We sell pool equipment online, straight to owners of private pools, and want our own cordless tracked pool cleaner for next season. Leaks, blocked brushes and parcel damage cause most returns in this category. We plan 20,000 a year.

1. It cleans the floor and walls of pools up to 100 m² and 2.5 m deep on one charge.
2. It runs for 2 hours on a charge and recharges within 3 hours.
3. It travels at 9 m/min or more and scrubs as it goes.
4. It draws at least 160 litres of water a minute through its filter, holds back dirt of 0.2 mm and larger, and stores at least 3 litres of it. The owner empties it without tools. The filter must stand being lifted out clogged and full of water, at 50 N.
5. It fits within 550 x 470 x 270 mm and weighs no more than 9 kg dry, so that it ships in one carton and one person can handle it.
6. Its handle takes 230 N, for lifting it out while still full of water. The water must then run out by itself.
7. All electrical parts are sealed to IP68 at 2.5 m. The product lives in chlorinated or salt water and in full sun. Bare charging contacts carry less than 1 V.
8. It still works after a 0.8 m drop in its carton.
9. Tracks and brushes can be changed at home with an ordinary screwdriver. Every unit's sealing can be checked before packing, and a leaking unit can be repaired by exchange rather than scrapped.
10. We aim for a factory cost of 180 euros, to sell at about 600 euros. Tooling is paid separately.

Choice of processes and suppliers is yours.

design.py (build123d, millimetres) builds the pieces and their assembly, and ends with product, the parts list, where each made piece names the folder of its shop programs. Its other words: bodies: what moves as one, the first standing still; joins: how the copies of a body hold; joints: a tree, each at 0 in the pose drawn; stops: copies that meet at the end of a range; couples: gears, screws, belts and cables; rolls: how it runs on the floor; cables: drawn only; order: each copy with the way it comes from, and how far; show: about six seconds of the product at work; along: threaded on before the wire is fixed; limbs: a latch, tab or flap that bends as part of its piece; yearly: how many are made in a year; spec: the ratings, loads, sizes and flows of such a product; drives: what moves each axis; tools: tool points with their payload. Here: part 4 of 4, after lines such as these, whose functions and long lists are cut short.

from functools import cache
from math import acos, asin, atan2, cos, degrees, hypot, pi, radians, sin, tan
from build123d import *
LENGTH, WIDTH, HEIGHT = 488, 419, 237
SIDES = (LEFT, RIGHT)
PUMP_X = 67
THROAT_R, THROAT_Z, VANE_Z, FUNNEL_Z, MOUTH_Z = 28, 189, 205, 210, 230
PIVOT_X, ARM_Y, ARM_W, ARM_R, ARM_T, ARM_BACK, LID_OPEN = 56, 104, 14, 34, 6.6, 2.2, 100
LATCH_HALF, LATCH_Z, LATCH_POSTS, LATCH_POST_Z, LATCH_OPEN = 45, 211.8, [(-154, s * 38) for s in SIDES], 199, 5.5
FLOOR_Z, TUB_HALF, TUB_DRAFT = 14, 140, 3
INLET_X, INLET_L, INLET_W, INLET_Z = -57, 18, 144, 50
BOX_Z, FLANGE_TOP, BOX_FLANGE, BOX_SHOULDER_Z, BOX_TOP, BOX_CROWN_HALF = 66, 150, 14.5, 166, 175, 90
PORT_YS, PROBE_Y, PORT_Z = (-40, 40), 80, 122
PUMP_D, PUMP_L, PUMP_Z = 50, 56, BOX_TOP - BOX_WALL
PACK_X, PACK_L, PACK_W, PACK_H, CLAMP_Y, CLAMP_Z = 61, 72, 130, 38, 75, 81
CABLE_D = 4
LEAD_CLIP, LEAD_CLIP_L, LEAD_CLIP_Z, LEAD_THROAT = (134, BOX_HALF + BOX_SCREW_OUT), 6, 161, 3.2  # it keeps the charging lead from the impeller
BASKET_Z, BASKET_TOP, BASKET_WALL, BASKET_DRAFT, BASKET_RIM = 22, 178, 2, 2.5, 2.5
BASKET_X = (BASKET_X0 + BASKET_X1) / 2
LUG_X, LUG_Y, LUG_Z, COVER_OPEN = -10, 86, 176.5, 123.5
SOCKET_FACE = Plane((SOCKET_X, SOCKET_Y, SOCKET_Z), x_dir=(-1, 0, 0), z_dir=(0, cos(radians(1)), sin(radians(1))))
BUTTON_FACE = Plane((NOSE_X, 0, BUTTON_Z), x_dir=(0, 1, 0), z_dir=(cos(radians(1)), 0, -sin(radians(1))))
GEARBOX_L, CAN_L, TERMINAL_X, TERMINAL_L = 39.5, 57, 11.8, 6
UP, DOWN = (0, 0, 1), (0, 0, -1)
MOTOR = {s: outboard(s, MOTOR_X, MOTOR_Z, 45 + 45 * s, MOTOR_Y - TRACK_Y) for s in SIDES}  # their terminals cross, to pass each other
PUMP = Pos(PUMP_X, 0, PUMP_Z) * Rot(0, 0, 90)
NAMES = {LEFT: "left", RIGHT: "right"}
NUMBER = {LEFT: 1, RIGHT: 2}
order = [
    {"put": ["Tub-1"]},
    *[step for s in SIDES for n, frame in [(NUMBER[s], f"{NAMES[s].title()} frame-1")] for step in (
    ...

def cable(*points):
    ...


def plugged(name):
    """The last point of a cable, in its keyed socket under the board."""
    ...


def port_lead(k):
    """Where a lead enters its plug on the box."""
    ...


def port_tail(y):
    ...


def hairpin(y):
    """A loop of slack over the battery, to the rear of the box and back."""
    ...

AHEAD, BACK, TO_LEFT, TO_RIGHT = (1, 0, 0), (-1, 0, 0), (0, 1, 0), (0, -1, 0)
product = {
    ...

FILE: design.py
    "stops": [{"joint": "lid", "at": 0, "between": ["Lid-1", "Shell-1"]}, {"joint": "lid", "at": LID_OPEN, "between": ["Hinge arm-1", "Top cover-1"]},
              {"joint": "basket", "at": 0, "between": ["Basket-1", "Tub-1"]},
              *[{"joint": "basket cover", "at": at, "between": ["Basket cover-1", "Basket-1"]} for at in (0, COVER_OPEN)]],
    "rolls": {"along": [1, 0, 0], "wheels": [[f"{NAMES[s]} wheel", f"Large wheel-{NUMBER[s]}"] for s in SIDES], "driven_by": "left wheel"},
    "tools": [{"on": "Basket-1", "at": [BASKET_X, 0, BASKET_Z], "payload_kg": 1}],
    "order": order,
    # Rails: battery 25.2 V (29.4 V full), 4.1 A at most, through fuse F1 (5 A) and switch Q1, which cuts all drives;
    #   3.3 V, 60 mA, from the step-down converter U1; charger 30 V, 2.1 A, through silicon diode D1, whose leak R22 bleeds off, so that the socket's pins stay under 0.3 V.
    #   The pack has its own protection and thermistor.
    # The button turns Q1 on; controller U2 holds it on, reads further presses as the choice of mode, and lets go when the run ends or the pack is flat.
    #   The button's light ring shows charge, mode and faults. Four cores of 0.14 mm2, through the 4-pin M8 plug to J2.
    # Drive motors: bridges U4 and U5 (3.6 A, limited to 1 A), by two cores of 0.25 mm2 to J4 and J5. They have no encoders: U2 reads their shunts.
    # Pump: supply, speed command and tacho of its built-in driver (2 A), by a four-core cable of 0.5 mm2 to J6.
    # Water sensor: two cores of 0.14 mm2 to J7; U2 runs no motor while it is dry or the charger is on. Battery: two cores of 0.75 mm2 to J1.
    # Charging socket: two cores of 0.25 mm2, through the clip on the box's cover and the 3-pin M8 plug to J3. No two connectors of the robot are alike.
    # The inertial sensor U3 is on the board. There are no brakes: the gear motors hold the robot.
    # The loops let the box's cover and the upper body be laid beside the robot while they are plugged. The housings that go into J1 to J7 aren't drawn
    "cables": [
        cable(((PACK_X + PACK_L / 2, -30, BOX_Z + PACK_H - 6), AHEAD), ((108, -46, 101), TO_RIGHT), ((104, -64, 110), (-0.5, -0.6, 0.6)), *hairpin(-70), plugged("battery")),
        *[cable(((MOTOR[s] * Pos(s * TERMINAL_X, 0, 1 - GEARBOX_L - CAN_L - TERMINAL_L)).position, UP), ((122, s * 26, 115), (0, s, 0)), ((122, s * 94, 112), (0, s, 0)),
                ((123, s * 106, 123), UP), ((124, s * 94, 134), (0, -s, 0)), ((130, s * 40, 134), (0, -s, 0)), plugged(f"{NAMES[s]} motor")) for s in SIDES],
        cable(((PUMP * Pos(PUMP_D / 2 + 4, 0, 6.5 - PUMP_L)).position, TO_LEFT), ((69, 46, 124), TO_LEFT), ((84, 60, 127), AHEAD), plugged("pump")),
        cable(port_tail(PROBE_Y), *hairpin(76), ((116, 68, 144), (1, -0.5, 0)), plugged("probe")),
        *[cable(port_tail(y), *hairpin(y * 0.9), ((127, y, 144), AHEAD), plugged(name)) for y, name in zip(PORT_YS, ("button", "charger"))],
        cable((BUTTON_FACE.from_local_coords((0, 0, -24)), BACK), ((197, 13, 118), TO_LEFT), ((197, 25, 130), UP), ((199, 12, 142), TO_RIGHT), ((206, -22, 143), (0.4, -1, 0)),
              ((213, -37, 134), DOWN), port_lead(0)),
        cable((SOCKET_FACE.from_local_coords((0, 0, -9)), TO_RIGHT), ((80, 131, 170), AHEAD), ((104, 132, 170), AHEAD), ((118, 131, 184), UP),
              ((104, 128, 198), BACK), ((88, 124, 182), DOWN), ((108, 125, 162), AHEAD), ((*LEAD_CLIP, LEAD_CLIP_Z - CABLE_D / 2 - 0.2), AHEAD),
              ((156, LEAD_CLIP[1], 160), AHEAD), ((184, 100, 160), TO_RIGHT), ((184, 54, 153), TO_RIGHT), ((200, 38, 149), AHEAD), ((213, 39, 135), DOWN), port_lead(1)),
    ],
    "show": [
        {"move": {"left wheel": 360, "right wheel": 360, "pump": 2880, "inlet flap": 60}, "seconds": 2.5, "steady": True},
        {"move": {"latch": LATCH_OPEN, "inlet flap": 0}, "seconds": 0.2},
        {"move": {"lid": LID_OPEN}, "seconds": 1},
        {"move": {"basket": 200}, "seconds": 1},
        {"move": {"basket": 0}, "seconds": 0.8},
        {"move": {"lid": 0}, "seconds": 0.8},
        {"move": {"latch": 0}, "seconds": 0.2},
    ],
    # Only the sealed box and the connectors are IP68; the rest floods.
    "spec": {"size": [LENGTH, WIDTH, HEIGHT], "grams": 8100, "volts": 25.2, "watts": 62, "ip": 68, "run_hours": 2,
             "loads": [{"on": "Handle-1", "newtons": 230, "way": [-0.9, 0, 0.4]}, {"on": "Basket grip-1", "newtons": 50, "way": UP}],  # lifted out full of water
             "flows": [{"of": "water", "bar": 0.04, "in": [INLET_X, 0, FLOOR_Z + 4], "out": [PUMP_X, 30, MOUTH_Z - 2], "open": {"inlet flap": 60}, "bore": 12}]},
}
